Hi, I'd like us to build a desktop robot that drives screws. Our customers are small assembly shops that put M3 steel screws, 6 to 10 mm long, into housings and boards by hand. They miss screws, strip threads and can't find people for the job. The robot should take loose screws out of a bag, drive them into work that an operator loads from the front, and call for help when something is wrong. I expect about 400 a year. It should sell at around 9,000 euros, so parts and assembly have to stay under about 4,000.

The work in its fixture weighs up to 15 kg and is up to 100 mm high, with holes spread over 150 mm across and 200 mm front to back. We need 12 screws a minute, every hole found within 0.2 mm, and tightening torque adjustable from 0.1 to 0.5 N m. A screw left 1 mm high must be reported. Dropped screws will lie about all day, and they mustn't get into the workings under the work.

It gets a bench place 750 mm wide and 750 deep, including everything that moves, under a shelf at 800 mm. Two people carry it, so keep it under 60 kg. There's an ordinary socket, 100 to 240 V depending on the country, and shop air at 5 bar. It must exchange 24 V signals with the customer's line controller. The operator sits right beside it, so a stop button has to cut the power to everything that drives, and customers must be able to wire in their own guard. It'll be CE marked.

## Design

**Five seconds, and a place to load**

Twelve screws a minute gives 5 s for each. Driving is the part I can't shorten: a 10 mm screw with 0.5 pitch needs 20 turns, which takes 1.85 s at 650 rpm. That leaves about 3 s to fetch a screw, cross to the hole and come back.

The work has to come out to the operator. One layout keeps it still and moves a bridge over it. That bridge with its head would weigh some 17 kg by estimate, need driving on both sides, and leave hands loading beneath the tool. I move the table front to back under a fixed bridge instead, and the head crosses the bridge. The table with full work is about 17 kg too, but on one belt.

The screw feeder stands on the deck at the left. Outside the base it would push the pickup point out by half its 126 mm width, and the head's cables loop another 150 mm to the left. The machine would then be about 830 mm wide, and 750 is the limit.

From the pickup to the right edge of the hole field is 297 mm. From the loading position to the farthest hole, the table travels 309 mm. I give both axes 400 mm, so they share rails and belts. The spare travel also takes the tool to the right of the table, where it can descend fully.

**Three axes from one set of pieces**

A ball screw of 10 mm lead would have to turn at 3,600 rpm for 600 mm/s, where a stepper has little torque left. A 3 mm pitch belt on a 20-tooth pulley moves 60 mm a turn, so 600 rpm is enough. A 1.15 N m five-phase stepper pulls 1.15 × 2π / 0.06 = 120 N at rest. I reckon on 43 W at the belt, which is 72 N at 600 mm/s and accelerates 17 kg at 4 m/s². One full step is 60 / 500 = 0.12 mm, and the drives divide it further.

Motor size, pulley, idler, belt clamp and home sensor are the same on all three axes, which serves the cost. A pair of polyurethane buffers stands at each end of every stroke.

The Z motor lies behind its frame, over the beam. Stood on top of a screw drive, it would follow a slide whose upper end is at 660 mm, then 16 for a buffer, some 45 for bearing and coupling, and 80 for motor and brake. That makes 801 mm before any cover. The brake holds 1.3 N m, or 136 N at the belt. Two extension springs carry the slide's and driver's weight at half stroke.

**Base and bridge**

The base holds the rail seats, motor, columns and electronics. At 400 a year a die-casting tool of this size can't pay for itself, so it is sand cast in A356 and milled. Outer walls are 8 mm and the floor 6, with 1 to 1.5 degrees of draft on the walls and about 4 mm of stock on machined faces. Floor and outer walls alone are about 3 litres. In iron they would add 14 kg to a 50 kg machine and break the carrying limit.

The tool's axis is 146 mm in front of the beam's middle, so 50 N of thrust twists the beam with 7.3 N m. The beam is an aluminium extrusion with a closed cell behind the rail seats. At 575 mm each we use 230 m a year, enough to justify a die. The left column is a hollow extrusion that carries the cables. The right one is a solid milled bar, bolted and dowelled to the base's side.

Deck covers and front panel are 1.52 mm steel sheet, laser cut, folded and coated. The head cover is moulded ABS with 2.5 mm walls. It draws off forwards, and its side screw holes are drilled afterwards, so the mould needs no slides.

Over the table's slot lies a fixed cover with skirts, and the saddle winds underneath them. The deck has upstands 5.5 mm high inside the skirts. The straight slit between skirt and upstand is 2 mm high, and an M3 shank is 3. The folded upstands start 5 mm behind the slot's front cap, where a screw pushed under the skirt could fall in. Two lugs on the cap, as high as the upstands, fill that gap to within 0.5 mm.

**Getting hold of one screw**

Blowing screws through a hose to the driver would save the trip to the feeder, but it needs jaws at the nose. The trip fits in the time, so I pick screws up.

A shaken ramp brings them to a wheel with three magnets, which lifts them into a vibrating rail. They hang by their heads in its 3.2 mm slot. A brush sweeps off strays, and a notched disc turns one screw at a time to the pickup point. The sheets that touch the screws are stainless. The magnet wheel and its pinion are acetal, cut rather than moulded at this volume.

Air drawn through the mouthpiece holds the screw. At 0.6 bar below atmosphere its 5.7 mm pocket pulls 1.5 N, far more than the screw weighs, and a vacuum switch reports that it is there. The pocket's mouth is 6.9 mm wide, so a 5.5 mm head may lie 0.7 off.

**Stopping at the torque**

I could limit the motor's current, but the rotor turns at 2,800 rpm and its energy would still go into the screw. A planetary gear of 4.33 to 1 has its ring held by three balls in 45 degree notches at 13 mm radius. When the ring slips, a sensor sees it and the motor stops.

The clutch spring has 7.25 N/mm and a free length of 30.2 mm. Four turns of a cap shorten it from 30 to 26, and the balls' lift adds 0.4 on average, so it presses with 4 to 33 N. At the bit that is 33 × 0.013 × 1.3 = 0.56 N m at most and 0.07 at least.

The driver floats 8 mm on two rods in ball bushes. Its springs press with 2 × 1.9 × 4 = 15 N at rest and 27 N at 3 mm of float, plus the driver's weight. A seated screw lifts the driver 3 mm. At 3.5 a light fork rises past a blade's edge and reports a high screw.

**Power that can be cut**

A bought 24 V, 14 A supply takes any mains. The axis motors, brake and screwdriver draw 3 × 2.4 + 0.25 + 1.5 = 8.95 A through a safety relay with two 16 A contacts in series. Two stop loops run through the switchbox, the pendant and the socket for the customer's guard. The customer's 16 inputs and 16 outputs are isolated and run on his own 24 V.

**Order of assembly**

Table rails, motor and belt go into the base first, then the control tray from the rear and the nose panels. Columns, beam and cross axis follow, then the head, built aside. Deck cover, saddle and table come next, then the holder, the driver and the feeder on its stand. The stand shifts 3 mm each way in its slots until the pickup notch lies under the bit.

**Check against the brief**

- Hole field 150 × 200: met. The tool reaches at least 191 mm front and back of the table's middle, and at the left edge the holder still clears the feeder.
- Work height 100: met. The mouthpiece stands 127 above the table, 117 with a 10 mm screw hanging.
- 15 kg: met by the drive at 600 mm/s. Higher speeds are for light work.
- 12 a minute: 2.8 s of moves and 1.85 s of driving make 4.65 s, or 12.9 a minute. To be tested.
- 0.2 mm: to be tested. The screw head's play in its pocket already takes 0.1, so the errors of belts, guides and beam have to be added up first.
- 0.1 to 0.5 N m: the notch slope covers it, 0.07 to 0.56, but neither end is shown yet. Friction may raise these to about 0.09 and 0.7, and the spring is hardly compressed at the weakest setting, so the low end is to be tested. So is the top: at 650 rpm the motor's 36 W make 36 / 68 = 0.53 at the bit, before the losses in motor and gear, so at the top setting the last turn has to run slower. Each setting is made against a tester.
- High screw: set to trip at 0.5 mm. To be tested on real work.
- Loose screws and calls for help: the feeder's hopper takes loose screws, and the 24 V outputs can report a fault. The front lamp is green, the colour for normal running, so a yellow one must take its place. To be tested with 6 and 10 mm screws.
- Dropped screws: missed at the rear, the rest to be tested. Beside the slot, upstands and lugs leave no straight way in for an M3 shank. But they end with the deck, and the saddle runs 19 mm past its rear edge, so it can push a screw that lies under the skirt into the tail guard, beside the rail bed. Before release the upstands, and a floor beside them, must run on to the tail plate. The model has neither yet.
- Width: met, 615 over the metal and about 670 with the cable loop. Depth: met, 668 with the table at the rear, where it runs 32 past its slot cover. That leaves 82 for the plugs in the front sockets. Height: met, 709 over the head.
- Under 60 kg: met at an estimated 50.
- Air and 24 V signals: met, with an ejector made for 5 bar and 16 signals each way. Mains: any voltage will do, but one socket is missed, as the feeder's own 15 V adapter takes a second. The feeder's new supply, under the next point, does away with it.
- Stop and guard: missed in part. The relay cuts the axes and the screwdriver, and the guard has its socket, but the feeder's small motors run on their own adapter and keep their power. Before release the feeder must get its 15 V from behind the relay instead. Its adapter's 36 W would add at least 1.5 A to the 8.95, too much for the 10 A fuse ahead of the relay. That fuse and the controller's power plug, which carries the same current, have to be sized anew, and a converter and its lead to the feeder need a place. The model has none of this yet. The stop button itself sits on a separate switchbox, for which only the socket is here, so I pack a switchbox with every machine, and the manual has it set up within the operator's reach. The CE assessment is still to be done.
- Cost: not costed. Parts and assembly hours have to be priced against the 4,000 euros. Belts, shared axis pieces, sand casting and folded sheet serve it.

Weak spots still open: only software keeps Z from descending onto the feeder. Switches on beam and Z frame must be added, to stop its drive there below pickup height. The 108 N I count on for Z at 400 mm/s may prove to be 75 to 95, still above the thrust. The balance springs' hooks are highly stressed at full stroke, about 860 MPa by estimate. Each screw costs them two strokes, so their fatigue life has to be worked out, and softer springs fitted if it falls short. Stainless screws won't follow the magnets, so I must ask you whether your customers use them, and another screw size needs its own rail, disc and mouthpiece.

design.py (build123d, millimetres) builds the pieces and their assembly, and ends with product, the parts list, where each made piece names the folder of its shop programs. Its other words: bodies: what moves as one, the first standing still; joins: how the copies of a body hold; joints: a tree, each at 0 in the pose drawn; after: joints that move first; holds_by: the pair that keeps a setting, or hand, or load; loose: taken away before the rest moves; stops: copies that meet at the end of a range; loops: pins that close a linkage; couples: gears, screws, belts and cables; followers: pushed along until they touch; springs: their two ends; order: each copy with the way it comes from, and how far; show: about six seconds of the product at work; along: threaded on before the wire is fixed; planet: wheels on a carrier; yearly: how many are made in a year; spec: the ratings, loads, sizes and flows of such a product; drives: what moves each axis; tools: tool points with their payload; harnesses: wires and cables with their ends, holds and runs, cut to length. Part 1 of 7:

FILE: design.py
"""Desktop screw-tightening robot: moving table, two-column bridge, head with a floating driver, and a screw feeder.

x runs to the right, y to the rear from the deck's front edge, z up from the bench.
Base and bridge pieces are built in that frame; head, holder and driver pieces about the tool's
axis with heights from the bench; feeder pieces in the feeder's frame; repeated pieces about their own origin.
"""
import math
from dataclasses import dataclass, field
from functools import cache

from build123d import *


SIDES = (-1, 1)
CUT = Mode.SUBTRACT
UP, DOWN, LEFT, RIGHT, FRONT, REAR = (0, 0, 1), (0, 0, -1), (-1, 0, 0), (1, 0, 0), (0, -1, 0), (0, 1, 0)
ON_BASE = (Align.CENTER, Align.CENTER, Align.MIN)
HANGING = (Align.CENTER, Align.CENTER, Align.MAX)
FOIL, THIN, SHEET, THICK = 0.61, 0.91, 1.52, 1.9  # stock gauges
BEND_R, RUNNING = 1.6, 0.03
PRESS, LIGHT_PRESS, BEARING_PRESS, PLASTIC_PRESS = 0.03, 0.02, 0.01, 0.1  # interference: pins, small pins, bearings and honed bores, seats in acetal

# ---- Base
BASE_HALF, BASE_FRONT, BASE_REAR = 292, 16, 527
FOOT_D, FOOT_H, DECK = 24, 15, 120
RIM, FRAME_REAR = DECK - SHEET, BASE_REAR - SHEET
FRAME_HALF, CAST_WALL, CAST_FLOOR, CAST_PAD, CAST_R, CAST_STOCK = 287, 8, 6, 2, 3, 4
CAST_DRAFT, POCKET_DRAFT = 1, 1.5
UNDERSIDE, PARTING = FOOT_H + CAST_PAD, RIM + CAST_STOCK
FLOOR, TUB_Y = UNDERSIDE + CAST_FLOOR, (BASE_FRONT + CAST_PAD, FRAME_REAR - CAST_PAD)
BAY_HALF, BAY_Y, BOSS_HALF, BOSS_X, SPINE_T = FRAME_HALF - CAST_WALL, (TUB_Y[0] + CAST_WALL, TUB_Y[1] - CAST_WALL), 8, 268, 12
BED_HALF, WELL_HALF, MOTOR_WELL, PLUG_WELL, TUNNEL_Y, TUNNEL_TOP = 51, 32.5, (-7, 64), (76, 122), (130, 466), 83
GALLERY_Y, SPINE_ARCH_Y, PLUG_ARCH_Y, NOSE_WINDOW_X, ARCH_TOP = (476, 508), (441, 475), (84, 114), (120, 245), 66  # cored cable ways
SOLE, SPRUE_PAD, SPRUE_PAD_D = 24, (-41, 270), 40
DRAINS, DRAIN_D = [(x, y) for x in (-215, 180) for y in (70, 260, 480)], 6.6  # also hold the casting on the mill
REAR_PADS, REAR_PAD_HALF, PAD_R, TRAY_SKIDS = (-276, -70, 276), 11, 3.4, (116, 225)
CORBEL_Y, CORBEL_REACH, CORBEL_BOTTOM = (145, 249, 353, 457), 19, 89  # carry the deck's edge over the control tray
FRAME_EARTH, LUG_SEAT_HALF = (273, 400, 100), 16
FEET = [(s * 275, y) for s in SIDES for y in (32, 488)]
NOSE_HALF, NOSE_FRONT, NOSE_BOTTOM, NOSE_CREASE = 272, -62, 7, 86
CHEEK_T, CHEEK_LEDGE, CHEEK_FLANGE, CHEEK_LIP, CHEEK_R = 11, 10, 8, 4, 3
NOSE_SLOPE = math.degrees(math.atan2(DECK - NOSE_CREASE, -NOSE_FRONT))
CHEEK_OUTLINE = [(BASE_FRONT, NOSE_BOTTOM), (NOSE_FRONT - 1, NOSE_BOTTOM, 5), (NOSE_FRONT - 1, NOSE_CREASE + 1, 8),
                 (BASE_FRONT, NOSE_CREASE + 1 + (BASE_FRONT - NOSE_FRONT + 1) * math.tan(math.radians(NOSE_SLOPE)))]
DECK_HOLES = [(x, y) for x in (182, 262) for y in (218, 273, 328)]
SERVICE_SEAM, SERVICE_FLANGE, SERVICE_FLANGE_Y = (116, 116.3), 20, (32, 508)  # the deck's right part lifts off over the control tray
LAMP_X, LAMP_UP_SLOPE = 230, 41
USB_AT, LAN_AT, NAME_PLATE_AT, NAME_PLATE = (-1, 42.5), (25, 45), (160, 37), (38, 18)
FRONT_DSUBS = [(15, 209, 63), (15, 209, 42), (9, 209, 21)]  # pins, x, z: pendant, switchbox, serial line
REAR_DSUBS = [(37, 191, 94), (9, 188, 68)]  # inputs and outputs, interlock
DSUB = {9: (25, 16.9), 15: (33.3, 25.2), 37: (63.5, 55.4)}  # IEC 60807-3: screw spacing, shell width
DSUB_FLANGE, DSUB_FACE, DSUB_COLLAR, DSUB_NUT, DSUB_DEPTH, JACK_POST = 0.8, 6.5, 4, 3, 7, 4.75
USB_DEPTH, LAN_DEPTH, LAMP_DEPTH, INLET_DEPTH = 18, 20, 12, 40
USB_MOUTH, USB_CAP = (12.5, 5.1), (18, 11, 2.5)  # USB type A
INLET_TABS, TAB_LENGTH = {"L": (-7, 8), "N": (7, 8), "PE": (0, -14)}, 8
ROCKER, ROCKER_THROW, INLET_ROCKER = (10, 14), 16, 14
CLINCH_SHANK, CLINCH_D = 4.2, 6.3  # self-clinching nut M3
USB_CUT, LAN_CUT, LAMP_CUT, INLET_CUT = (15, 8), (16, 15), 6.4, (28, 48)

# ---- Control tray
TRAY_X, TRAY_FRONT, TRAY_Z = (86, 262), 48, FLOOR + 4
TRAY_TOP = TRAY_Z + SHEET
FAN_AT, FAN, FAN_T, FAN_HOLES, FAN_STATOR = (130, 69), 50, 15, 40, 17
INLET_AT = (243, 78)
SUPPLY_AT, SUPPLY, SUPPLY_HOLES, SUPPLY_SHELF = (209, 340), (105, 199, 41), (80, 120), (14, 14)
SUPPLY_POLES, POLE_PITCH, POLE_Z = ("L", "N", "PE", "V-1", "V-2", "V+1", "V+2"), 9.5, 21
DRIVES_AT, DRIVE_BOARD = [(111, y) for y in (245, 335, 425)], (85, 45)
DRIVE_BOARD_HOLES = [(sx * 38.5, sy * 18.5) for sx in SIDES for sy in SIDES]
RELAY_AT, RELAY, RELAY_POLES, RELAY_PITCH = (215, 216), (80, 36, 32), 11, 3.81
UNIT_PLATE, UNIT_EAR = 3, 8
EARTH_STUDS, EARTH_STUD, WASHER_T, NUT_M4 = [(215, 500), (250, 462), (245, 480), (195, 508)], 12, 0.8, 3.2  # one each for inlet, frame, supply and rear panel
PANEL_EARTH, LUG_T, DECK_WASHER_T, TRAY_SCREW_Z = (216, 56), 0.8, 0.4, TRAY_Z + 9
LANE_X = 146  # the tray's loom runs between the drivers and the supply
BOARD_AT, BOARD, BOARD_T, STANDOFF = (174, 120), (160, 140), 1.6, 10
BOARD_HOLES = [(sx * 70, sy * 64) for sx in SIDES for sy in SIDES]
REST_FOOT, REST_POST, BOARD_RESTS = (18, 18, 2), (8, 8.5), [(-62, 8), (14, 24), (35, -39.5)]  # back the board where its plugs are pushed on
STANDOFFS = [*((BOARD_AT[0] + x, BOARD_AT[1] + y) for x, y in BOARD_HOLES), *((x + v, y + u) for x, y in DRIVES_AT for u, v in DRIVE_BOARD_HOLES)]

# ---- Table
TABLE_X, TABLE_Y, TABLE_HALF, TABLE_LENGTH, TABLE_Z = 29, 116, 86, 170, (139, 145)
TABLE_GRID, TABLE_GROOVE = 40, (10, 2)  # grooves underneath pass over the slot cover's screws
SLOT_HALF, SLOT_FRONT, UPSTAND = 60.5, 42, 125.5  # opening in the deck
SLOT_COVER_HALF, SLOT_COVER_Y, SLOT_COVER_Z, SLOT_COVER_T = 75, (31, 569), (127.5, 137), 2.5
SLOT_END_HALF, SLOT_SCREW_X, SLOT_CAP_Y = SLOT_COVER_HALF - SLOT_COVER_T - 0.5, 68, (SLOT_COVER_Y[0], SLOT_FRONT - 1)
LABYRINTH = 2  # least gap between the saddle and the covers
SADDLE_ARM, SADDLE_TOP = (SLOT_COVER_HALF + LABYRINTH, TABLE_HALF), 132
HORN_FRONT, TAIL_END, TAIL_BOTTOM, TAIL_GAP = -21, 562, 80, 4  # the rail bed overhangs the base
PANEL_NOTCH = (SLOT_END_HALF + 4.5, TAIL_BOTTOM - TAIL_GAP - 3)  # half width and floor: the rear panel passes round tail plate, guard and screws

# ---- Bridge
COLUMN_Y, RIGHT_COLUMN_X, LEFT_COLUMN_X = (415, 511), (BASE_HALF, 323), (-248, -160)
COLUMN_FOOT_X, COLUMN_FOOT_Y, COLUMN_FOOT_TOP = (-266, -142), (413, BASE_REAR), 130
FOOT_BOLT_X, FOOT_DOWEL, COLUMN_BOLT_Y = (COLUMN_FOOT_X[0] + 9, COLUMN_FOOT_X[1] - 9), 12, (441, 485)
PORT_INSET, COLUMN_R, FLUTE_DEPTH = 11, 2, 1.5
READY_JACK = (452, 165)  # y and z of the socket for the feeder's signal
PORT_Y = (COLUMN_Y[0] + PORT_INSET, COLUMN_Y[1] - PORT_INSET)
LEFT_PORTS = [(x, y) for x in (LEFT_COLUMN_X[0] + PORT_INSET, LEFT_COLUMN_X[1] - PORT_INSET) for y in PORT_Y]
RIGHT_PORTS = [(BASE_HALF + 10, y) for y in PORT_Y]
BEAM_X, BEAM_Y, BEAM_Z, BEAM_CAP_T = (-264, 311), (415, 527), (358, 466), 12
BEAM_FLOOR, BEAM_ROOF = BEAM_Z[0] + 6, BEAM_Z[1] - 4
LOWER_SLOT, UPPER_SLOT = (375, 387), (450, BEAM_ROOF)
BEAM_BACK, CABLE_SLOT, TROUGH_T, SEAT_STOCK = 475, (480, 495), 3, 0.5
GROMMETS, GROMMET = [(-40, 424), (-100, 424)], (3, 6, 9)  # x and z, for valve and vacuum switch; bore, hole and flange
CHAIN, CHAIN_ROOM, CHAIN_R, CHAIN_LINK, CHAIN_LINKS, CHAIN_END = (22, 16), (19, 13), 38, 20, 17, 26  # energy chain in the trough: outside, inside
CHAIN_Y, CHAIN_TOP, CHAIN_WALL, CHAIN_BRIDGE = 496, BEAM_FLOOR + 2 * CHAIN_R + CHAIN[1], 2, 2.5
TIE_MOUNT, SADDLE_T, SADDLE_BRIDGE = (19, 19, 4), 1.5, 9
FACE_PORTS, TROUGH_PORT = [(420.5, 396), (420.5, 441)], (521.5, 446)
EJECTOR_AT, EJECTOR = (-73, 515), (20, 24, 57)
VALVE_Z, SILENCER_Z = 41, 8  # above the beam
VALVE_PLUG, VACUUM_SWITCH_Z, VACUUM_SWITCH = (13, 0, 23), 52, (9, 18)
BULKHEAD_AT, BULKHEAD_H, FITTING_H, VACUUM_HOSE, AIR_HOSE = (-135, 515), 35, 18, 4, 6

# ---- Belt axes. Each has a frame: x from the motor toward the idler, z out of the idler's seat.
X_STROKE, Y_STROKE, Z_STROKE, OVERTRAVEL = 400, 400, 150, 2
PICKUP_SPARE = 3  # of the Y stroke lies left of the pickup notch, so that the point can be taught from both sides
MOTOR, MOTOR_LENGTH, MOTOR_FLANGE, MOTOR_HOLES, MOTOR_SPIGOT, MOTOR_SHAFT = 56.4, 56, 5, 47.14, 38.1, (8, 21)  # NEMA 23
MOTOR_TORQUE, MOTOR_AMPS, SHAFT_FLAT, MOTOR_SOCKET_Z = 1.15, 2.4, 3.5, 8 - MOTOR_LENGTH
BRAKE_D, BRAKE_LENGTH, BRAKE_AMPS, BRAKE_SOCKET_Z = 55, 24, 0.25, -MOTOR_LENGTH - 12  # on the Z motor: 1.3 N m hold 136 N at the belt
WEB, LEDGE, CHANNEL_HALF, SHOULDER = 5, 4, 17, 2  # one rail of each pair lies against a shoulder
MOTOR_PLATE_X, MOTOR_PLATE_HALF, SPIGOT_DEPTH = (-44, 51), 30, 2.5
BELT_PITCH, PULLEY_TEETH, BELT_W, BELT_T, BELT_MID = 3, 20, 9, 1.2, 12.5
GROOVE_D, GROOVE_SUNK = 1.8, 0.3  # 3M tooth
LEAD = BELT_PITCH * PULLEY_TEETH
PULLEY_R = (LEAD / math.pi - 0.76) / 2
PULLEY_FLANGE_D, PULLEY_HUB_D, PULLEY_Z = 23, 16, (-1, 6, 19)  # hub's end, flanges' outer faces
RAIL_W, RAIL_H, RAIL_PITCH, RAIL_GRIP = 15, 10, 40, 5.5  # miniature rail 15
BLOCK, BLOCK_TOP, BLOCK_HOLES, BLOCK_PITCH = (42, 32), 16, (20, 25), 62
CARRIAGE_HALF, CARRIAGE_FACE = (BLOCK_PITCH + BLOCK[0]) / 2, LEDGE + BLOCK_TOP
CARRIAGE_SEAT, GROOVE_HALF = CARRIAGE_FACE + 8.5, 14.5
CLAMP_AT, CLAMP_HALF, CLAMP_BACK, CLAMP_Z = 19 * BELT_PITCH, 13.5, THIN / 2, (7.5, 25)
CLAMP_TOP_HOLES = [(s * 10, 3.7) for s in SIDES]
CLAMP_PLATE_HOLES, FLAG_HOLES = [(s * 4.5, 21) for s in SIDES], [(-10, 12), (-2, 12)]
SENSOR_AT, SENSOR_LUG, SENSOR_FORK, SENSOR_HOLE = (25, 0), 3.5, (5, 12), 8.5  # midway between the belt's strands
SENSOR_PLUG = (SENSOR_AT[0] + sum(SENSOR_FORK) / 2, SENSOR_AT[1])
IDLER_HALF, IDLER_BLOCK_T, IDLER_SLOTS, IDLER_LUG = 12, 5, [(18, s * 7) for s in SIDES], (25, 32)
ANCHOR_X, ANCHOR_H, JACK_Z = (35, 42), 11.5, 7.5
ANCHOR_HOLES = [(sum(ANCHOR_X) / 2, s * 8) for s in SIDES]
PIN_D, PIN_LENGTH, PIN_HEAD = 5, 19, 6.8
BUFFER_D, BUFFER_H, BUFFER_STUD, BUFFER_GAP = 12, 15, 6, 1  # a pair meets each end of a carriage, and takes 6.7 J in 4 mm
BUFFER_ROOM, X_BUFFER_Z, Y_BUFFER_SPREAD = BUFFER_H + BUFFER_GAP, (126.5, 119), 17
Y_CARRIAGE_HALF, Y_CARRIAGE_T, WAIST_R, POST_RELIEF = 55, 12, 3.5, (3.1, 1.3)

# ---- Head: x and y from the tool's axis
TOOL_X, TOOL_Y = -193, 325
HEAD = Pos(TOOL_X, TOOL_Y, 0)
HEAD_HALF, HEAD_FRONT, HEAD_WAIST, HEAD_REAR = 57, 40, 89, 173
HEAD_BOTTOM, HEAD_OVERHANG, HEAD_CREASE, HEAD_TOP = 370, 472, 685, 709
HEAD_BROW, HEAD_CORNER_R, HEAD_EDGE_R, HEAD_WALL = 9, 18, 4, 2.5
DRAFT = math.tan(math.radians(1))
EDGE_LEAN = math.tan(math.radians(3))  # of the cover's lower edges, along which the mould's halves shut on each other
Z_FRAME_Y, Z_FRAME_TOP = (79, 88), 700
ROOF_TOP, ROOF_TAB, ROOF_SCREW_Z = HEAD_TOP - HEAD_WALL - 1, 689, 694.5  # the head's back ends in a tab over the Z motor
Z_FRAME_HALF = HEAD_HALF - HEAD_WALL + DRAFT * (Z_FRAME_Y[0] - HEAD_FRONT)
SLIDE_Y, SLIDE_HALF, SLIDE_LENGTH, TONGUE_HALF, LUG_X = (45, Z_FRAME_Y[0] - BLOCK_TOP), 52.5, 96, 41, 48
BALANCE_Y, BALANCE_Z, BALANCE_D, BALANCE_FLOOR = 51, (442, 692), 10, 56.5
BALANCE_WIRE, BALANCE_TURNS, POST_NECK = 1, 199.5, 3  # the pair pulls 13 to 34 N, and at half stroke the weight of slide and driver
GLAND_AT, GLAND_D = (-30, 600), 20  # takes the cables of driver and float sensor
FILTER_AT, FILTER_D, FILTER_THREAD, FILTER_Z, FILTER_CASE = (22, 600), 15, 12, (-12, 45), (5, 29)  # stands out of the head's back
BRACKET_X, BRACKET_Y, SLOT_TIE = (14, 14 + CHAIN_END), 160, (-4, sum(CABLE_SLOT) / 2 - TOOL_Y)

# ---- Floating holder
TOOL_PLATE_Z, YOKE_Z, POST_TOP, POST = (357, 366), (378, 390), 417, 22
ROD_X, ROD_D, ROD_TOP, FLOAT = 46, 8, 436, 8
SPRING_CAP_T, ROD_FOOT, ROD_STUD, ROD_HOLE = 3, TOOL_PLATE_Z[1] - 3, 11, 17
LM8 = (8, 15, 24)  # ball bush
BUSH_SEAT, BUSH_DEPTH = LM8[1] + 0.01, LM8[2] + 1  # H7; the ball bushes are set in from below with retaining compound, clear of both stops
WORK_FLOAT, HIGH_SCREW = 3, 0.5  # float on a seated screw, and how much more trips the sensor
FORK_Y, FORK_BODY, FORK_SLOT, FORK_EARS, FORK_HOLE_X = 23.5, (13.4, 12, 6), 6, (24, 6, 2), 9  # the float sensor, a light fork behind the driver
TARGET_Y, TARGET_FOOT, TARGET_TOP = (28.5, 37.5), 24, YOKE_Z[1] + FORK_BODY[2] / 2 + WORK_FLOAT + HIGH_SCREW

# ---- Driver
DRIVER_D, DRIVER_TOP, DRIVER_LID_T = 39, 537, 4
DRIVER_BORE, CASE_SEAT, DRIVER_CEILING = 34, 35, 530
HATCH_Z, HATCH_T, HATCH_ANGLE, HATCH_HOLE = (501, 516), 2, 74, 6.8
EAR_X, EAR_R, EAR_Z = 23.5, 4.5, (YOKE_Z[1], YOKE_Z[1] + 4)
CASE_D, CASE_BOTTOM, CASE_SHOULDER, CASE_FLOOR, CASE_TOP = 33, 382, 387, 392, 416
NOSE_D, NOSE_CORE, NOSE_END, NOSE_THREAD_TOP = 18, 17, 331, 354  # M18 x 1
SPIGOT_D, SUCTION_BORE = 14, 13  # the nose ends in a plain spigot, on which the suction body slips up to a shoulder
TORQUE_CAP_Z, TORQUE_CAP_FLOOR, CAP_BORE, CAP_LOCK_Z = (340, 384), 348, 30.6, 345
SUCTION_D, SUCTION_Z, SUCTION_WEB, SUCTION_PORT, SUCTION_LOCK_Z = 27, (303, 339), (311.5, 313), 325, 335
SUCTION_SEAT, PORT_FACE = NOSE_END - 2, 1.5 - SUCTION_D / 2
SUCTION = HEAD * Rot(0, 0, -40)  # locked with its port to the left rear
GUIDE_D, GUIDE_Z, GUIDE_SEAT, GUIDE_BORE = 14, (289, 310.5), 292, 9.2
GUIDE_THREAD, GUIDE_THREAD_Z = 12, (SUCTION_Z[0] + 2, SUCTION_WEB[0] - 1.5)  # M12 x 1, between a counterbore and a relief
PIPE_D, PIPE_BORE, PIPE_END, PIPE_COLLAR, TIP, NOZZLE_STROKE = 7, 4.2, 278, 2, 272, 6
PIPE_THREAD, PIPE_SHOULDER, SCREW_POCKET = 6, GUIDE_Z[0] - NOZZLE_STROKE, (5.7, 2.5)  # M6 x 0.5; the pocket takes the head of an M3 screw
PIPE_THREAD_Z = (PIPE_END, PIPE_SHOULDER - 1.5)
MOUTH_D = 6.9  # the pocket's lead-in catches a head that lies 0.7 off
MODULE, BACKLASH, SUN_TEETH, PLANET_TEETH, RING_TEETH = 0.4, 0.03, 18, 21, 60
PLANET_R, REDUCTION = MODULE * (SUN_TEETH + PLANET_TEETH) / 2, 1 + RING_TEETH / SUN_TEETH
THIRDS = (0, 120, 240)
RING_D, RING_PLAY, RING_Z, GEAR_Z, CARRIER_Z = 30, 0.08, (392.2, 404.4), (398.2, 404.2), (393.1, 398)
BALL_D, BALL_R, BALL_Z, PUSH_PIN = 3, 13, 391.5, (3, 10)
PRESSURE_RING_Z = (BALL_Z - BALL_D / 2 - PUSH_PIN[1] - 3, BALL_Z - BALL_D / 2 - PUSH_PIN[1])
CLUTCH_SPRING = (2.25, 24)  # wire and outside
SPINDLE_D, SPINDLE_END, BUSH, THRUST_WASHER = 8, 314, (8, 10, 10), (8.1, 12, 1)
BIT_D, BIT_Z, BIT_FLAT, BIT_BLADE = 4, (274, 326), 0.5, (3, 306)  # half-moon shank 4
CHUCK_BALL, CHUCK_BALL_AT, CHUCK_PIN, CHUCK_PIN_AT = 2.5, (-2.75, 319.5), (2, 6), (1.5, 324)  # x and z
CHUCK_FLAT_W = 3.6  # the cross pin's drill starts on a flat, level with the pin's end
BALL_SEAT = (2.2, -2.1)  # bore and x of the lip that keeps the ball when the bit is out
COLLAR_D, COLLAR_Z, COLLAR_LAND, CLIP_T, CLIP_GROOVE, CHUCK_FLOOR = 11.5, (316, 327), (318.5, 321), 0.7, (6, 0.74), BIT_Z[1] + 1
CLIP_Z = (NOSE_END - THRUST_WASHER[2] - CLIP_T - 0.1, COLLAR_Z[0] - CLIP_T)
NOTCH_DEPTH, RING_NOTCHES = round(BALL_Z + BALL_D / math.sqrt(2) - RING_Z[0], 2) + 0.01, (60, 30)  # the first notch below and above
CLUTCH_SENSOR, CLUTCH_SENSOR_R = (4.7, 6), 12.5
RACE_T, RACE_PIN = 1.21, (8, RING_NOTCHES[1] + 180)  # a stock gauge; the pin's radius and angle
RACE_Z = (RING_Z[1], RING_Z[1] + RACE_T)
DRIVER_MOTOR, DRIVER_SHAFT_D, MOUNT_TOP = (28, 70), 3.175, 419  # 1/8 inch shaft
MOUNT_FLANGE_D, MOUNT_PINS, MOUNT_PIN_R = DRIVER_BORE - 0.4, (135, 315), CASE_SEAT / 2 - 0.2  # the pins' angles and outer ends
END_ROOM = 0.3  # by which the sun gear and the planets' pins end short of the planets' faces
MOTOR_PLUG, CLUTCH_PLUG = (0, -4), (0, 6)  # sockets in its rear cap
MOUNT_SCREW_Z, TOP_SCREW_Z, PLUG_RING_Z, PLUG_TOP, BOOT_TOP = 412, 512, (543, 557), 582, 615
GUARD_D, GUARD_HEADING, GUARD_BENDS = 8.5, 152, ((50, 59), (500, 9))  # the cable's bend guard: radius and angle of each bend

# ---- Feeder: x from its middle, y from the face with the socket, z from the case's underside
STAND_X, STAND_Y, STAND_TOP, STAND_FLANGE = (-287, -131), (135, 363), 147, 38  # return flanges as wide as a gooseneck punch allows
STAND_HOLES = [(x, y) for x in (-265, -153) for y in (145, 353)]
STAND_SHIFT, WASHER_M4 = 3, (4.3, 12, 1)  # slots let the stand shift so far each way along y, until the pickup notch lies under the bit
FEEDER_Y, FEEDER_FOOT_H = 155, 11
FEEDER = Pos(TOOL_X, FEEDER_Y, STAND_TOP + FEEDER_FOOT_H)
FEEDER_HALF, FEEDER_LENGTH, FEEDER_H, STEP_Y, STEP_Z = 60, 181, 140, 137, 76
SHOULDER_R, STEP_R = 8, 5
FEEDER_BASE_T, WALL_T, SIDE_T, LID_T, LID_Y, LID_PLAY = 7.94, 6.35, 3.04, 3, (29.5, 122), 0.5
SPACER_H, COVER_SPACER = 8, 11  # under the board, and between gate wall and step cover
SCOOP_WALL, GATE_WALL = (26, 26 + WALL_T), (STEP_Y - SHEET - COVER_SPACER - WALL_T, STEP_Y - SHEET - COVER_SPACER)
FEEDER_FEET = [(s * 46, y) for s in SIDES for y in (20, 140)]
WINDOW_HALF, WINDOW_Z, JACK_AT = 14.5, (56, 86), (-44, 35)
TRACK_HALF, TRACK_Y, TRACK_Z, TRACK_SLOT, TRACK_FLOOR, TRACK_STEP = 4, (5.5, 146.1), (56.5, 78), 3.2, 58, 130  # for M3
KEEL_HALF, KEEL_TOP, SLOT_SAW_R = 2.8, 60, 40  # the rail's keel slides in a groove of its carrier
TRACK_BED_HALF, TRACK_BED_Z, TRACK_LOCK, TRACK_LUG = TRACK_HALF + 0.2, (50.5, KEEL_TOP - 0.2), (-8.5, 61), (-13, 15.5, 55.5, 65.5)  # the carrier, its locking screw, and left, back, bottom and top of that screw's lug
VEE_TOP, VEE_END = TRACK_Z[1] + 2.2, 106  # in the hopper the rail's top is a right-angled trough
TRACK_SCREW_Z, LEAF_HALF, LEAF_FOOT, LEAF_KNEE, LEAF_ANGLE = 53.5, 13, 13, 48, 10  # the leaves lean, so that the rail throws the screws toward the disc
LEAF_LEAN = (LEAF_KNEE - FEEDER_BASE_T) * math.tan(math.radians(LEAF_ANGLE))
VIBRATOR_AT, VIBRATOR_D, VIBRATOR_LENGTH, VIBRATOR_SHAFT, WEIGHT_T = (17.5, 67), 14, 17, 2, 7  # y and z; 12 g mm at 100 Hz shake the rail 0.07 each way
HOPPER_FLOOR, HOPPER_BEVEL, HOPPER_RIM = TRACK_BED_Z[0] - SHEET - 0.7, 16, 128
RAMP_FOOT, RAMP_SLOPE, RAMP_GAP, RAMP_FLANGE, FINGER_NOTCH = 38, 12, 0.8, 36, (40, 16)
COVER_RETURN, GROUND_AT = 12.8, (-43, 7.5)
DISC_R, NOTCH_R, DISC_SCREW_R, DISC_SCREWS = 12.5, 11, 4.7, (45, 225)
DISC_GAP, GUIDE_HOLE_D, WASHER_M3 = 0.2, 5, (3.2, 7, 0.5)  # the guides shift 1 each way, and are set to the disc with a feeler
DISC_Y, HUB_BORE_TOP = TOOL_Y - FEEDER_Y - NOTCH_R, 67.5
SCOOP_MOTOR_LENGTH, WIRE_NOTCH_X, WIRE_NOTCH_TOP = 52, (22, 38), 48
DISC_MOTOR, DISC_MOTOR_Z, HUB_Z = (28, 32), 48, (51, TRACK_Z[1] - SHEET)
HUB_D, HUB_SCREW_Z, INDEX_Z, INDEX_MAGNET, INDEX_FLANGE, INDEX_SENSOR_X = 14, 60, TRACK_FLOOR - 4, (3, 2), -20, (-24, -8.5)  # the sensor lies under the longest shanks that the rail passes
SCOOP_AT, SCOOP_TEETH, PINION_TEETH, SCOOP_GEAR_Y, MAGNET_R, CRANK_R = (-32, 74), 52, 26, (19, 25), 19, 13
SCOOP_MODULE, SCOOP_BACKLASH, SCOOP_BOSS, SCOOP_FLOOR = 1, 0.08, 12, SCOOP_WALL[1] - 1.2
PINION_AT = (SCOOP_AT[0], SCOOP_AT[1] - SCOOP_MODULE * (SCOOP_TEETH + PINION_TEETH) / 2)
SCOOP_FACE, SCOOP_BACK = SCOOP_WALL[1] - 1.5, SCOOP_WALL[1] - PIN_LENGTH + 0.15
BRUSH_Z, BRUSH_Y, LEVER_Y, BRUSH_BUSH = 112, 84, 9, (8, 10, 6)
LEVER_TENON, TENON_END, LEVER_WASHER = (6, 4.8), LEVER_Y + 0.4, (3.2, 9, 1)  # diameter and flats; it ends inside the lever, which a washer clamps to the shaft's shoulder
BRUSH_SHOULDERS, BRUSH_FLAT = (SCOOP_WALL[1] + 0.1, GATE_WALL[0] - 0.1), (BRUSH_Y - 22, BRUSH_Y + 22)
LEVER_ANGLE = math.degrees(math.atan2(SCOOP_AT[1] - BRUSH_Z, SCOOP_AT[0]))
LEVER_REACH = math.hypot(SCOOP_AT[0], SCOOP_AT[1] - BRUSH_Z)
CRANK_AT = (SCOOP_AT[0] + CRANK_R * math.cos(math.radians(LEVER_ANGLE)), SCOOP_AT[1] + CRANK_R * math.sin(math.radians(LEVER_ANGLE)))
GUIDE_HOLES, EYE_HOLE, EYE_LEAD, EYE_LEAD_D, EYE_SLEEVE, EYE_FOOT = [(16, 147), (24.5, 147), (24.5, 158)], (23, 170), (16, 170), 3.4, 5, 2
SWITCH_AT, SWITCH_CUT, SWITCH_DEPTH, FEEDER_LAMP_AT, SIGNAL_AT, JACK_DEPTH = (44, 158), (13, 19.2), 14, (-44, 158), (-44, 30), 13
MAGNET_SEAT = 6 - 2 * PLASTIC_PRESS
FEEDER_BOARD_AT, FEEDER_BOARD = (24, 75), (56, 70)
FEEDER_BOARD_HOLES = [(sx * 23, sy * 30) for sx in SIDES for sy in SIDES]
CONNECTOR_AT, CONNECTOR, CONNECTOR_GRIP = (-12, -11), (70, 12, 13), 9
END_STOP_X, SIDE_STOP_Y = (27, 58), (152, 181)
TRIMMERS, FEEDER_PLUG = [(25, 93), (-30, 21)], 18  # timer and vibration settings; the supply plug's length


@dataclass
class Plug:
    """A connector on a board: its place there, and its nets from pin 1 on."""
    kind: str
    at: tuple
    turn: float
    nets: list


def pinout(count, pins):
    """The nets of a ribbon's header, from those of the D-sub that is crimped on its other end."""
    rows = [range(1, count // 2 + 2), range(count // 2 + 2, count + 2)]
    return [pins.get(pin) for pair in zip(*rows) for pin in pair]


# ---- Circuits. Two stop loops, A and B, run from the safety relay through switchbox, pendant and guard, and back; the switchbox's button resets it.
SUPPLY_MILLIAMPS, DRIVER_AMPS, CONTROL_AMPS, TOOL_AMPS = 14000, 2.4, 1.2, 1.5
SAFE_AMPS = 3 * DRIVER_AMPS + BRAKE_AMPS + TOOL_AMPS  # all axes and the screwdriver at once
RETURN_AMPS = (SAFE_AMPS + CONTROL_AMPS) / 2  # in each of two wires
USER_INPUTS, USER_OUTPUTS = ([f"{way}{k}" for k in range(1, 17)] for way in ("IN", "OUT"))
DRIVER_CORES = [("TOOL_24V", "red", TOOL_AMPS), ("GND", "black", TOOL_AMPS), ("RUN", "white", 0.01), ("REVERSE", "yellow", 0.01), ("SPEED", "blue", 0.01), ("TORQUE_UP", "violet", 0.01)]
CONTROLLER_PLUGS = {
    "power": Plug("VH", (18, 61), 0, ["+24V_SAFE", "GND", "+24V_FUSED", "GND", "+24V", "+24V"]),
    **{f"{a.lower()} driver": Plug("XH", (x, 63), 0, [f"{a}_24V", "GND", f"{a}_STEP", f"{a}_DIR", "ENABLE", f"{a}_ALARM", "GND"]) for a, x in zip("XYZ", (-52, -29, -6))},
    "relay": Plug("PH", (42, 63), 0, ["+24V_F", "GND", "STOP_A1", "STOP_B1", "STOP_A4", "STOP_B4", "RESET_1", "RELAY_ON", "RESET_2"]),
    "fan": Plug("XH", (58, 63), 0, ["+24V_F", "FAN"]),
    "interlock": Plug("PH", (50, 54.5), 0, ["STOP_A3", "STOP_B3", "STOP_A4", "STOP_B4"]),
    "screwdriver": Plug("XH", (-73, 24), -90, [net for net, *_ in DRIVER_CORES]),
    "bridge": Plug("XH", (-73, -4), -90, [*(net for line in ("FLOAT", "Z_HOME", "Y_HOME") for net in ("+24V_SENSE", line, "GND")), "+24V_SENSE", "VALVE", "SCREW_READY", "GND"]),
    "x home": Plug("XH", (-73, -30), -90, ["+24V_SENSE", "X_HOME", "GND"]),
    "user": Plug("IDC", (REAR_DSUBS[0][1] - BOARD_AT[0], 33), 90, ["USER_COMMON", "USER_COMMON", *USER_OUTPUTS, *USER_INPUTS, "USER_COMMON", "USER_SUPPLY", "USER_SUPPLY", None, None, None]),
    **{name: Plug("IDC", (x - BOARD_AT[0], y), 90, pinout(count, pins)) for (count, x, _), (name, y, pins) in zip(FRONT_DSUBS, (
        ("pendant", -32, {1: "GND", 2: "PENDANT_TX", 3: "PENDANT_RX", 5: "STOP_A2", 13: "STOP_B2", 14: "STOP_A3", 7: "STOP_B3", 8: "+24V_IO", 9: "GND", 15: "+24V_IO"}),
        ("switchbox", -47, {1: "GND", 2: "START", 3: "TEACH", 4: "READY", 5: "STOP_A1", 13: "STOP_B1", 14: "STOP_A2", 7: "STOP_B2", 10: "RESET_1", 12: "RESET_2", 8: "+24V_IO", 9: "GND"}),
        ("serial", -62, {2: "COM_TX", 3: "COM_RX", 5: "GND"})))},
    "usb": Plug("USB", (-12, -58.5), 0, ["USB_5V", "USB_DM", "USB_DP", "GND"]),
    "lan": Plug("RJ45", (-36, -57.5), 0, ["TXP", "TXN", "RXP", "TX_TAP", "RX_TAP", "RXN", None, "SHIELD"]),
    "lamp": Plug("PH", (58, -62), 0, ["LAMP_PLUS", "GND"]),
    "brake": Plug("XH", (-61, 37), 0, ["Z_24V", "BRAKE"]),
    "vacuum": Plug("PH", (-73, -42), -90, ["+24V_SENSE", "VACUUM", "GND"]),
}
PHASES = [f"PHASE_{letter}" for letter in "ABCDE"]
DRIVE_PLUGS = {
    "input": Plug("VH", (-36, 0), -90, ["+24V", "GND", "STEP", "DIR", "ENABLE", "ALARM", "GND"]),
    "motor": Plug("XH", (36, 0), 90, PHASES),
}
FEEDER_PLUGS = {
    "front": Plug("PH", (4, -26), 0, ["+15V", "GND", "+5V", "TIMER", "GND", "+5V", "VIBRATION", "GND"]),
    "vibrator": Plug("PH", (23, -19), 90, ["+15V_ON", "VIBRATOR"]),
    "scoop": Plug("XH", (-22, 18), 90, ["SCOOP_1", "SCOOP_2"]),
    "disc": Plug("PH", (3, 29), 0, ["DISC_A1", "DISC_A2", "DISC_B1", "DISC_B2", "+5V", "INDEX", "GND"]),
    "step": Plug("PH", (23, 9), 90, ["+15V_F", "+15V_ON", "LAMP_PLUS", "GND", "BEAM_LED", "GND", "+5V", "BEAM", "GND", "READY_C", "READY_E"]),
}


@dataclass
class BeltAxis:
    frame: Location
    stroke: float
    gauge: float  # half the distance between the rails
    home: float  # the carriage's middle
    span: float  # from pulley to idler
    spare: float = 0  # the share of the stroke that lies behind home

    @property
    def rail_length(self):
        return self.stroke + 2 * (CARRIAGE_HALF + OVERTRAVEL)

    @property
    def rails(self):
        return [(self.home - self.spare + self.stroke / 2, s * self.gauge, LEDGE) for s in SIDES]

    @property
    def blocks(self):
        return [(self.home + e * BLOCK_PITCH / 2, s * self.gauge, LEDGE) for e in SIDES for s in SIDES]

    @property
    def clamp(self):
        """At each end of the stroke the belt clamp stays clear of home sensor and idler while the buffers give."""
        return Pos(CLAMP_AT + self.spare, 0)

    def places(self, points):
        return [self.frame * Pos(p) for p in points]

    def way(self, local):
        return tuple(round(v) for v in (self.frame * Pos(local)).position - self.frame.position)


X_AXIS = BeltAxis(Plane((TABLE_X, 25, 92), REAR, UP).location, X_STROKE, 40, 72, 487.5)
Y_AXIS = BeltAxis(Plane((TOOL_X - 35, 457, 414), RIGHT, FRONT).location, Y_STROKE, 30, 35, 487.5, PICKUP_SPARE)
Z_AXIS = BeltAxis(HEAD * Plane((0, Z_FRAME_Y[0] + LEDGE, 660), DOWN, FRONT).location, Z_STROKE, 35, 48, 238.5)
AXES = {"x": X_AXIS, "y": Y_AXIS, "z": Z_AXIS}


def rail_holes(length):
    count = int(length // RAIL_PITCH) + 1
    return [(k - (count - 1) / 2) * RAIL_PITCH for k in range(count)]


def corners_of(length, width):
    return [(a * length / 2, b * width / 2) for a in SIDES for b in SIDES]


def square(side):
    return corners_of(side, side)


def polar(radius, angle):
    return radius * math.cos(math.radians(angle)), radius * math.sin(math.radians(angle))


def facing(point, way):
    """A place at point whose z runs along way, with its x level."""
    return Plane(point, RIGHT if abs(way[0]) < 1e-9 else Vector(UP).cross(Vector(way)), way).location


# ---- Screws: each group gives both the holes and the copies
CLEARANCE = {2: 2.4, 2.5: 2.9, 3: 3.4, 4: 4.5, 5: 5.5, 6: 6.6, 8: 9}
PITCH = {2: 0.4, 2.5: 0.45, 3: 0.5, 4: 0.7, 5: 0.8, 6: 1, 8: 1.25}
CAP_HEAD = {2: 3.8, 2.5: 4.5, 3: 5.5, 4: 7, 5: 8.5, 6: 10, 8: 13}
CAP_KEY = {2: 1.5, 2.5: 2, 3: 2.5, 4: 3, 5: 4, 6: 5, 8: 6}
SMALL_KEY = {3: 2, 4: 2.5, 5: 3, 6: 4}
STANDARD = {"Cap": "ISO4762", "Button": "ISO7380", "Flat": "ISO10642", "Set": "ISO4026"}


@dataclass
class Screws:
    kind: str
    d: float
    length: int
    places: list  # under each head, z pointing out of the work
    frame: Location = field(default_factory=Location)

    @property
    def piece(self):
        return f"{self.kind} screw M{self.d}x{self.length}"

    def seen_from(self, frame):
        return self.places if frame is None else [frame.inverse() * self.frame * p for p in self.places]


def screws(kind, d, length, out, seats, frame=Location()):
    return Screws(kind, d, length, [facing(p, out) for p in seats], frame)


def side_screws(kind, d, length, half, seats, frame):
    """The same screws in the left and the right side."""
    return Screws(kind, d, length, [facing((s * half, y, z), (s, 0, 0)) for s in SIDES for y, z in seats], frame)


def radial_screws(kind, d, length, radius, z, angles, frame):
    return Screws(kind, d, length, [facing((*polar(radius, a), z), (*polar(1, a), 0)) for a in angles], frame)


def axis_screws(name, axis):
    clamp, idler = axis.frame * axis.clamp, axis.frame * Pos(axis.span, 0)
    block_holes = [(x + a * BLOCK_HOLES[0] / 2, y + b * BLOCK_HOLES[1] / 2, CARRIAGE_SEAT) for x, y, _ in axis.blocks for a in SIDES for b in SIDES]
    return {
        f"{name} rails": screws("Cap", 3, 10, UP, [(x + u, y, z + RAIL_GRIP) for x, y, z in axis.rails for u in rail_holes(axis.rail_length)], axis.frame),
        f"{name} motor": screws("Cap", 4, 12, DOWN, [(x, y, -WEB - MOTOR_FLANGE) for x, y in square(MOTOR_HOLES)], axis.frame),
        f"{name} pulley": radial_screws("Set", 3, 4, SHAFT_FLAT + 4, sum(PULLEY_Z[:2]) / 2, (0, 90), axis.frame),
        f"{name} idler": screws("Cap", 4, 10, UP, [(x, y, IDLER_BLOCK_T) for x, y in IDLER_SLOTS], idler),
        f"{name} anchor": screws("Cap", 3, 16, UP, [(x, y, ANCHOR_H) for x, y in ANCHOR_HOLES], idler),
        f"{name} jack": screws("Cap", 4, 16, RIGHT, [(ANCHOR_X[1], 0, JACK_Z)], idler),
        f"{name} sensor": screws("Cap", 3, 8, UP, [(*SENSOR_AT, SENSOR_LUG)], axis.frame),
        f"{name} clamp plate": screws("Button", 3, 8, REAR, [(x, PULLEY_R + BELT_T + THICK, z) for x, z in CLAMP_PLATE_HOLES], clamp),
        f"{name} flag": screws("Button", 3, 6, FRONT, [(x, CLAMP_BACK - THIN, z) for x, z in FLAG_HOLES], clamp),
        f"{name} clamp": screws("Cap", 3, 10, UP, [(x, y, CARRIAGE_SEAT) for x, y in CLAMP_TOP_HOLES], clamp),
        f"{name} blocks": screws("Cap", 3, 12, UP, block_holes, axis.frame),
    }


BENCH = Location()
SADDLE_Y = X_AXIS.frame.position.Y + X_AXIS.home
WEB_Y = (Y_AXIS.frame.position.Y - LEDGE, Y_AXIS.frame.position.Y + WEB)
BEAM_SEAT_Z = (Y_AXIS.frame.position.Z - Y_AXIS.gauge - RAIL_W / 2, UPPER_SLOT[0] + 3)
MOTOR_WINDOW = (BEAM_X[0] - 20, Y_AXIS.frame.position.X + 68), (Y_AXIS.frame.position.Z - 33, Y_AXIS.frame.position.Z + 33)
WEB_PORTS, KERB_PORT = [(sum(WEB_Y) / 2, z) for z in (369, 458)], (521, 367)
SADDLE_HALF = TAIL_END - BUFFER_ROOM - X_STROKE - SADDLE_Y
BUFFER_POST = BEAM_X[1] - BUFFER_ROOM - (TOOL_X - PICKUP_SPARE + Y_STROKE + CARRIAGE_HALF)
Y_BUFFERS = [(WEB_Y[0] - BLOCK_TOP - Y_CARRIAGE_T / 2, Y_AXIS.frame.position.Z + s * Y_BUFFER_SPREAD) for s in SIDES]
SLIDE_Z = [Z_AXIS.frame.position.Z - Z_AXIS.home + s * SLIDE_LENGTH / 2 for s in SIDES]
LUGS = [(s * LUG_X, z - way * (BUFFER_ROOM + BUFFER_D / 2), way) for z, way in ((SLIDE_Z[0] - Z_STROKE, 1), (SLIDE_Z[1], -1)) for s in SIDES]  # x, z, and up or down
BUFFER_SEATS = {
    "Slot cap": [facing((TABLE_X + s * X_AXIS.gauge, SLOT_CAP_Y[1], X_BUFFER_Z[0]), REAR) for s in SIDES],
    "Tail plate": [facing((TABLE_X + s * X_AXIS.gauge, TAIL_END, X_BUFFER_Z[1]), FRONT) for s in SIDES],
    "Left beam cap": [facing((BEAM_X[0], *at), RIGHT) for at in Y_BUFFERS],
    "Buffer post": [facing((BEAM_X[1] - BUFFER_POST, *at), LEFT) for at in Y_BUFFERS],
    "Buffer lug": [HEAD * facing((x, sum(SLIDE_Y) / 2, z + way * BUFFER_D / 2), (0, 0, way)) for x, z, way in LUGS],
}
CHAIN_ENDS = [Pos(TOOL_X + sum(BRACKET_X) / 2 + Y_STROKE / 2, CHAIN_Y, BEAM_FLOOR), facing((TOOL_X + sum(BRACKET_X) / 2, CHAIN_Y, CHAIN_TOP), DOWN)]  # on beam and head
COVER_SCREW_Y = sum(Z_FRAME_Y) / 2
WALL_SCREWS = [(sum(wall) / 2, z) for wall in (SCOOP_WALL, GATE_WALL) for z in (20, 126)]
SCREWS = {
    **{key: group for name, axis in AXES.items() for key, group in axis_screws(name, axis).items()},
    "motor plate": screws("Cap", 4, 12, UP, [(x, s * 17.5, 0) for x in (MOTOR_PLATE_X[0] + 6, MOTOR_PLATE_X[1] - 6) for s in SIDES], X_AXIS.frame),
    "left cheek": screws("Cap", 4, 16, FRONT, [(CHEEK_LEDGE / 2 - NOSE_HALF, BASE_FRONT - CHEEK_FLANGE, z) for z in (35, 100)]),
    "right cheek": screws("Cap", 4, 16, FRONT, [(NOSE_HALF - CHEEK_LEDGE / 2, BASE_FRONT - CHEEK_FLANGE, z) for z in (35, 100)]),
    "front panel": screws("Button", 4, 8, DOWN, [(s * (NOSE_HALF - CHEEK_LEDGE / 2), y, NOSE_BOTTOM) for s in SIDES for y in (-48, -6)]),
    "deck": screws("Button", 3, 8, UP, [(x, TUB_Y[1] - CAST_WALL / 2, DECK + DECK_WASHER_T) for x in (-278, -120)]),
    "deck strip": screws("Wafer", 3, 8, UP, [(SERVICE_SEAM[0] - 8, TUB_Y[1] - CAST_WALL / 2, DECK)]),
    "service": screws("Button", 3, 8, UP, [(x, TUB_Y[1] - CAST_WALL / 2, DECK + DECK_WASHER_T) for x in (125, 278)]),
    "service front": screws("Wafer", 3, 8, UP, [(x, TUB_Y[0] + CAST_WALL / 2 - 1, DECK) for x in (125, 255)]),
    "rear panel": screws("Button", 4, 8, REAR, [(x, BASE_REAR, z) for x in REAR_PADS for z in (36, 100)]),
    "frame earth": screws("Cap", 4, 10, UP, [(*FRAME_EARTH[:2], FRAME_EARTH[2] + WASHER_T)]),
    "tray": screws("Button", 3, 6, REAR, [(x, BASE_REAR, TRAY_SCREW_Z) for x in (115, 180, 245)]),
    "fan": screws("Button", 4, 10, REAR, [(FAN_AT[0] + x, BASE_REAR, FAN_AT[1] + z) for x, z in square(FAN_HOLES)]),
    "supply": screws("Button", 3, 6, DOWN, [(SUPPLY_AT[0] + x, SUPPLY_AT[1] + y, TRAY_Z) for x, y in corners_of(*SUPPLY_HOLES)]),
    "relay": screws("Button", 3, 6, UP, [(RELAY_AT[0] + s * (RELAY[0] - UNIT_EAR) / 2, RELAY_AT[1], TRAY_TOP + UNIT_PLATE) for s in SIDES]),
    "board": screws("Button", 3, 6, UP, [(x, y, TRAY_Z + STANDOFF + BOARD_T) for x, y in STANDOFFS]),
    "tail": screws("Flat", 5, 20, REAR, [(TABLE_X + s * x, SLOT_COVER_Y[1], TAIL_BOTTOM + 9) for s in SIDES for x in (24, 38)]),
    "tail guard": side_screws("Button", 3, 8, SLOT_END_HALF + SHEET, [((TAIL_END + SLOT_COVER_Y[1]) / 2, z) for z in (TAIL_BOTTOM + 8, DECK - 8)], Pos(TABLE_X, 0)),
    "slot front": screws("Button", 4, 30, UP, [(TABLE_X + s * SLOT_SCREW_X, sum(SLOT_CAP_Y) / 2, SLOT_COVER_Z[1]) for s in SIDES]),
    "slot rear": screws("Button", 3, 8, UP, [(TABLE_X + s * SLOT_SCREW_X, (TAIL_END + SLOT_COVER_Y[1]) / 2, SLOT_COVER_Z[1]) for s in SIDES]),
    "table": screws("Flat", 3, 20, UP, [(TABLE_X + s * sum(SADDLE_ARM) / 2, SADDLE_Y + y, TABLE_Z[1]) for s in SIDES for y in (-42, 0, 42)]),
    "right column": screws("Cap", 8, 40, RIGHT, [(RIGHT_COLUMN_X[1] - 9, y, z) for y in COLUMN_BOLT_Y for z in (32, 90)]),
    "left column": screws("Flat", 6, 25, DOWN, [(x, y, RIM) for x, y in LEFT_PORTS]),
    "column foot": screws("Cap", 6, 20, UP, [(x, y, RIM + 5) for x in FOOT_BOLT_X for y in PORT_Y]),
    "beam": screws("Button", 6, 20, UP, [(x, y, BEAM_FLOOR) for x, y in LEFT_PORTS + RIGHT_PORTS]),
    "left beam cap": screws("Flat", 3, 20, LEFT, [(BEAM_X[0] - BEAM_CAP_T, y, z) for y, z in (KERB_PORT, *FACE_PORTS, TROUGH_PORT)]),
    "right beam cap": screws("Flat", 3, 20, RIGHT, [(BEAM_X[1] + BEAM_CAP_T, y, z) for y, z in (KERB_PORT, *FACE_PORTS, TROUGH_PORT)]),
    "left web": screws("Flat", 4, 25, LEFT, [(BEAM_X[0] - BEAM_CAP_T, y, z) for y, z in WEB_PORTS]),
    "right web": screws("Flat", 4, 25, RIGHT, [(BEAM_X[1] + BEAM_CAP_T, y, z) for y, z in WEB_PORTS]),

    **{name: screws("Flat", 3, length, UP, [(s * 7, 0, CHAIN_WALL) for s in SIDES], place) for name, length, place in zip(("chain foot", "chain top"), (8, 6), CHAIN_ENDS)},
    "trough": screws("Button", 3, 8, REAR, [(x, BEAM_Y[1], BEAM_Z[0] + 12) for x in (-215, -55, 105, 265)]),
    "ejector": screws("Button", 3, 8, DOWN, [(EJECTOR_AT[0] + s * 6, EJECTOR_AT[1] - 4, BEAM_Z[1] - TROUGH_T) for s in SIDES]),
    "valve": screws("Cap", 3, 16, RIGHT, [(EJECTOR_AT[0] + EJECTOR[0] / 2 + 10, EJECTOR_AT[1] + s * 6, BEAM_Z[1] + VALVE_Z - 19) for s in SIDES]),
    "head": screws("Button", 4, 20, FRONT, [(s * 50, Z_FRAME_Y[0], sum(slot) / 2) for s in SIDES for slot in (LOWER_SLOT, UPPER_SLOT)], HEAD),
    "head back": screws("Button", 3, 12, FRONT, [(s * 49, Z_FRAME_Y[0], z) for s in SIDES for z in (HEAD_OVERHANG + 12, HEAD_OVERHANG + 32, ROOF_SCREW_Z)], HEAD),
    "head cover": side_screws("Button", 3, 8, HEAD_HALF + DRAFT * (COVER_SCREW_Y + 2 - HEAD_FRONT), [(COVER_SCREW_Y, z) for z in (402, 515, 663)], HEAD),
    "lugs": screws("Flat", 5, 20, REAR, [(x, Z_FRAME_Y[1], z) for x, z, _ in LUGS], HEAD),
    "cable bracket": screws("Button", 3, 5, UP, [(sum(BRACKET_X) / 2 + s * 8, BRACKET_Y - 14, HEAD_OVERHANG + SHEET) for s in SIDES], HEAD),
    "tool plate": screws("Cap", 5, 20, DOWN, [(s * 25, sum(SLIDE_Y) / 2, TOOL_PLATE_Z[0] + 3.5) for s in SIDES], HEAD),
    "rods": screws("Cap", 5, 20, DOWN, [(s * ROD_X, 0, TOOL_PLATE_Z[0]) for s in SIDES], HEAD),
    "target": screws("Button", 3, 8, UP, [(-x, sum(TARGET_Y) / 2, TOOL_PLATE_Z[1] + SHEET) for x in (11, 19)], HEAD),
    "float sensor": screws("Button", 3, 8, UP, [(s * FORK_HOLE_X, FORK_Y, YOKE_Z[1] + FORK_EARS[2]) for s in SIDES], HEAD),
    "ears": screws("Cap", 4, 10, UP, [(s * EAR_X, 0, EAR_Z[1]) for s in SIDES], HEAD),
    "driver motor": screws("Cap", 3, 8, DOWN, [(0, s * 9.5, MOUNT_TOP - 4) for s in SIDES], HEAD),
    "motor mount": radial_screws("Button", 3, 8, DRIVER_D / 2, MOUNT_SCREW_Z, (0, 180), HEAD),
    "driver top": radial_screws("Button", 3, 8, DRIVER_D / 2 + SADDLE_T, TOP_SCREW_Z, (90,), HEAD),
    "hatch": radial_screws("Button", 3, 8, DRIVER_D / 2 + HATCH_T, TOP_SCREW_Z, (245, 295), HEAD),
    "cap lock": radial_screws("Set", 3, 6, NOSE_D / 2 + 6, CAP_LOCK_Z, (90,), HEAD),
    "suction lock": radial_screws("Set", 3, 6, SPIGOT_D / 2 + 6, SUCTION_LOCK_Z, (90,), SUCTION),
    "stand": screws("Cap", 4, 12, UP, [(x, y, DECK + THICK + WASHER_M4[2]) for x, y in STAND_HOLES]),
    "feeder feet": screws("Cap", 3, 20, DOWN, [(x, y, -FEEDER_FOOT_H - THICK) for x, y in FEEDER_FEET], FEEDER),
    "end stop": screws("Button", 3, 6, UP, [(x, 7.5, SHEET - FEEDER_FOOT_H) for x in (END_STOP_X[0] + 6, END_STOP_X[1] - 6)], FEEDER),
    "side stop": screws("Button", 3, 6, UP, [(50, SIDE_STOP_Y[0] + 6, SHEET - FEEDER_FOOT_H), (50, SIDE_STOP_Y[1] - 6, SHEET - FEEDER_FOOT_H)], FEEDER),
    "connector": screws("Cap", 3, 14, UP, [(CONNECTOR_AT[0] + s * 22, CONNECTOR_AT[1], CONNECTOR_GRIP - FEEDER_FOOT_H) for s in SIDES], FEEDER),
    "feeder board": screws("Button", 3, 6, UP, [(FEEDER_BOARD_AT[0] + x, FEEDER_BOARD_AT[1] + y, FEEDER_BASE_T + SPACER_H + BOARD_T) for x, y in FEEDER_BOARD_HOLES], FEEDER),
    "walls": screws("Flat", 3, 16, DOWN, [(s * 48, sum(wall) / 2, 0) for wall in (SCOOP_WALL, GATE_WALL) for s in SIDES], FEEDER),
    "feeder sides": side_screws("Flat", 3, 8, FEEDER_HALF + SIDE_T, [*WALL_SCREWS, (FEEDER_LENGTH - 55, FEEDER_BASE_T / 2)], FEEDER),
    "hopper": side_screws("Flat", 3, 6, FEEDER_HALF + SIDE_T, [(45, 120), (105, 120)], FEEDER),
    "ramp": screws("Button", 3, 6, LEFT, [(-TRACK_BED_HALF - THIN, y, TRACK_SCREW_Z) for y in (92, 110)], FEEDER),
    "socket cover": screws("Button", 3, 6, DOWN, [(s * 28, COVER_RETURN - 4, -SHEET) for s in SIDES], FEEDER),
    "ground": screws("Button", 3, 4, FRONT, [(GROUND_AT[0], 0, GROUND_AT[1])], FEEDER),
    "step cover": screws("Button", 3, 8, REAR, [(s * 20, FEEDER_LENGTH, FEEDER_BASE_T / 2) for s in SIDES], FEEDER),
    "step top": screws("Button", 3, 6, REAR, [(s * 40, STEP_Y, 120) for s in SIDES], FEEDER),
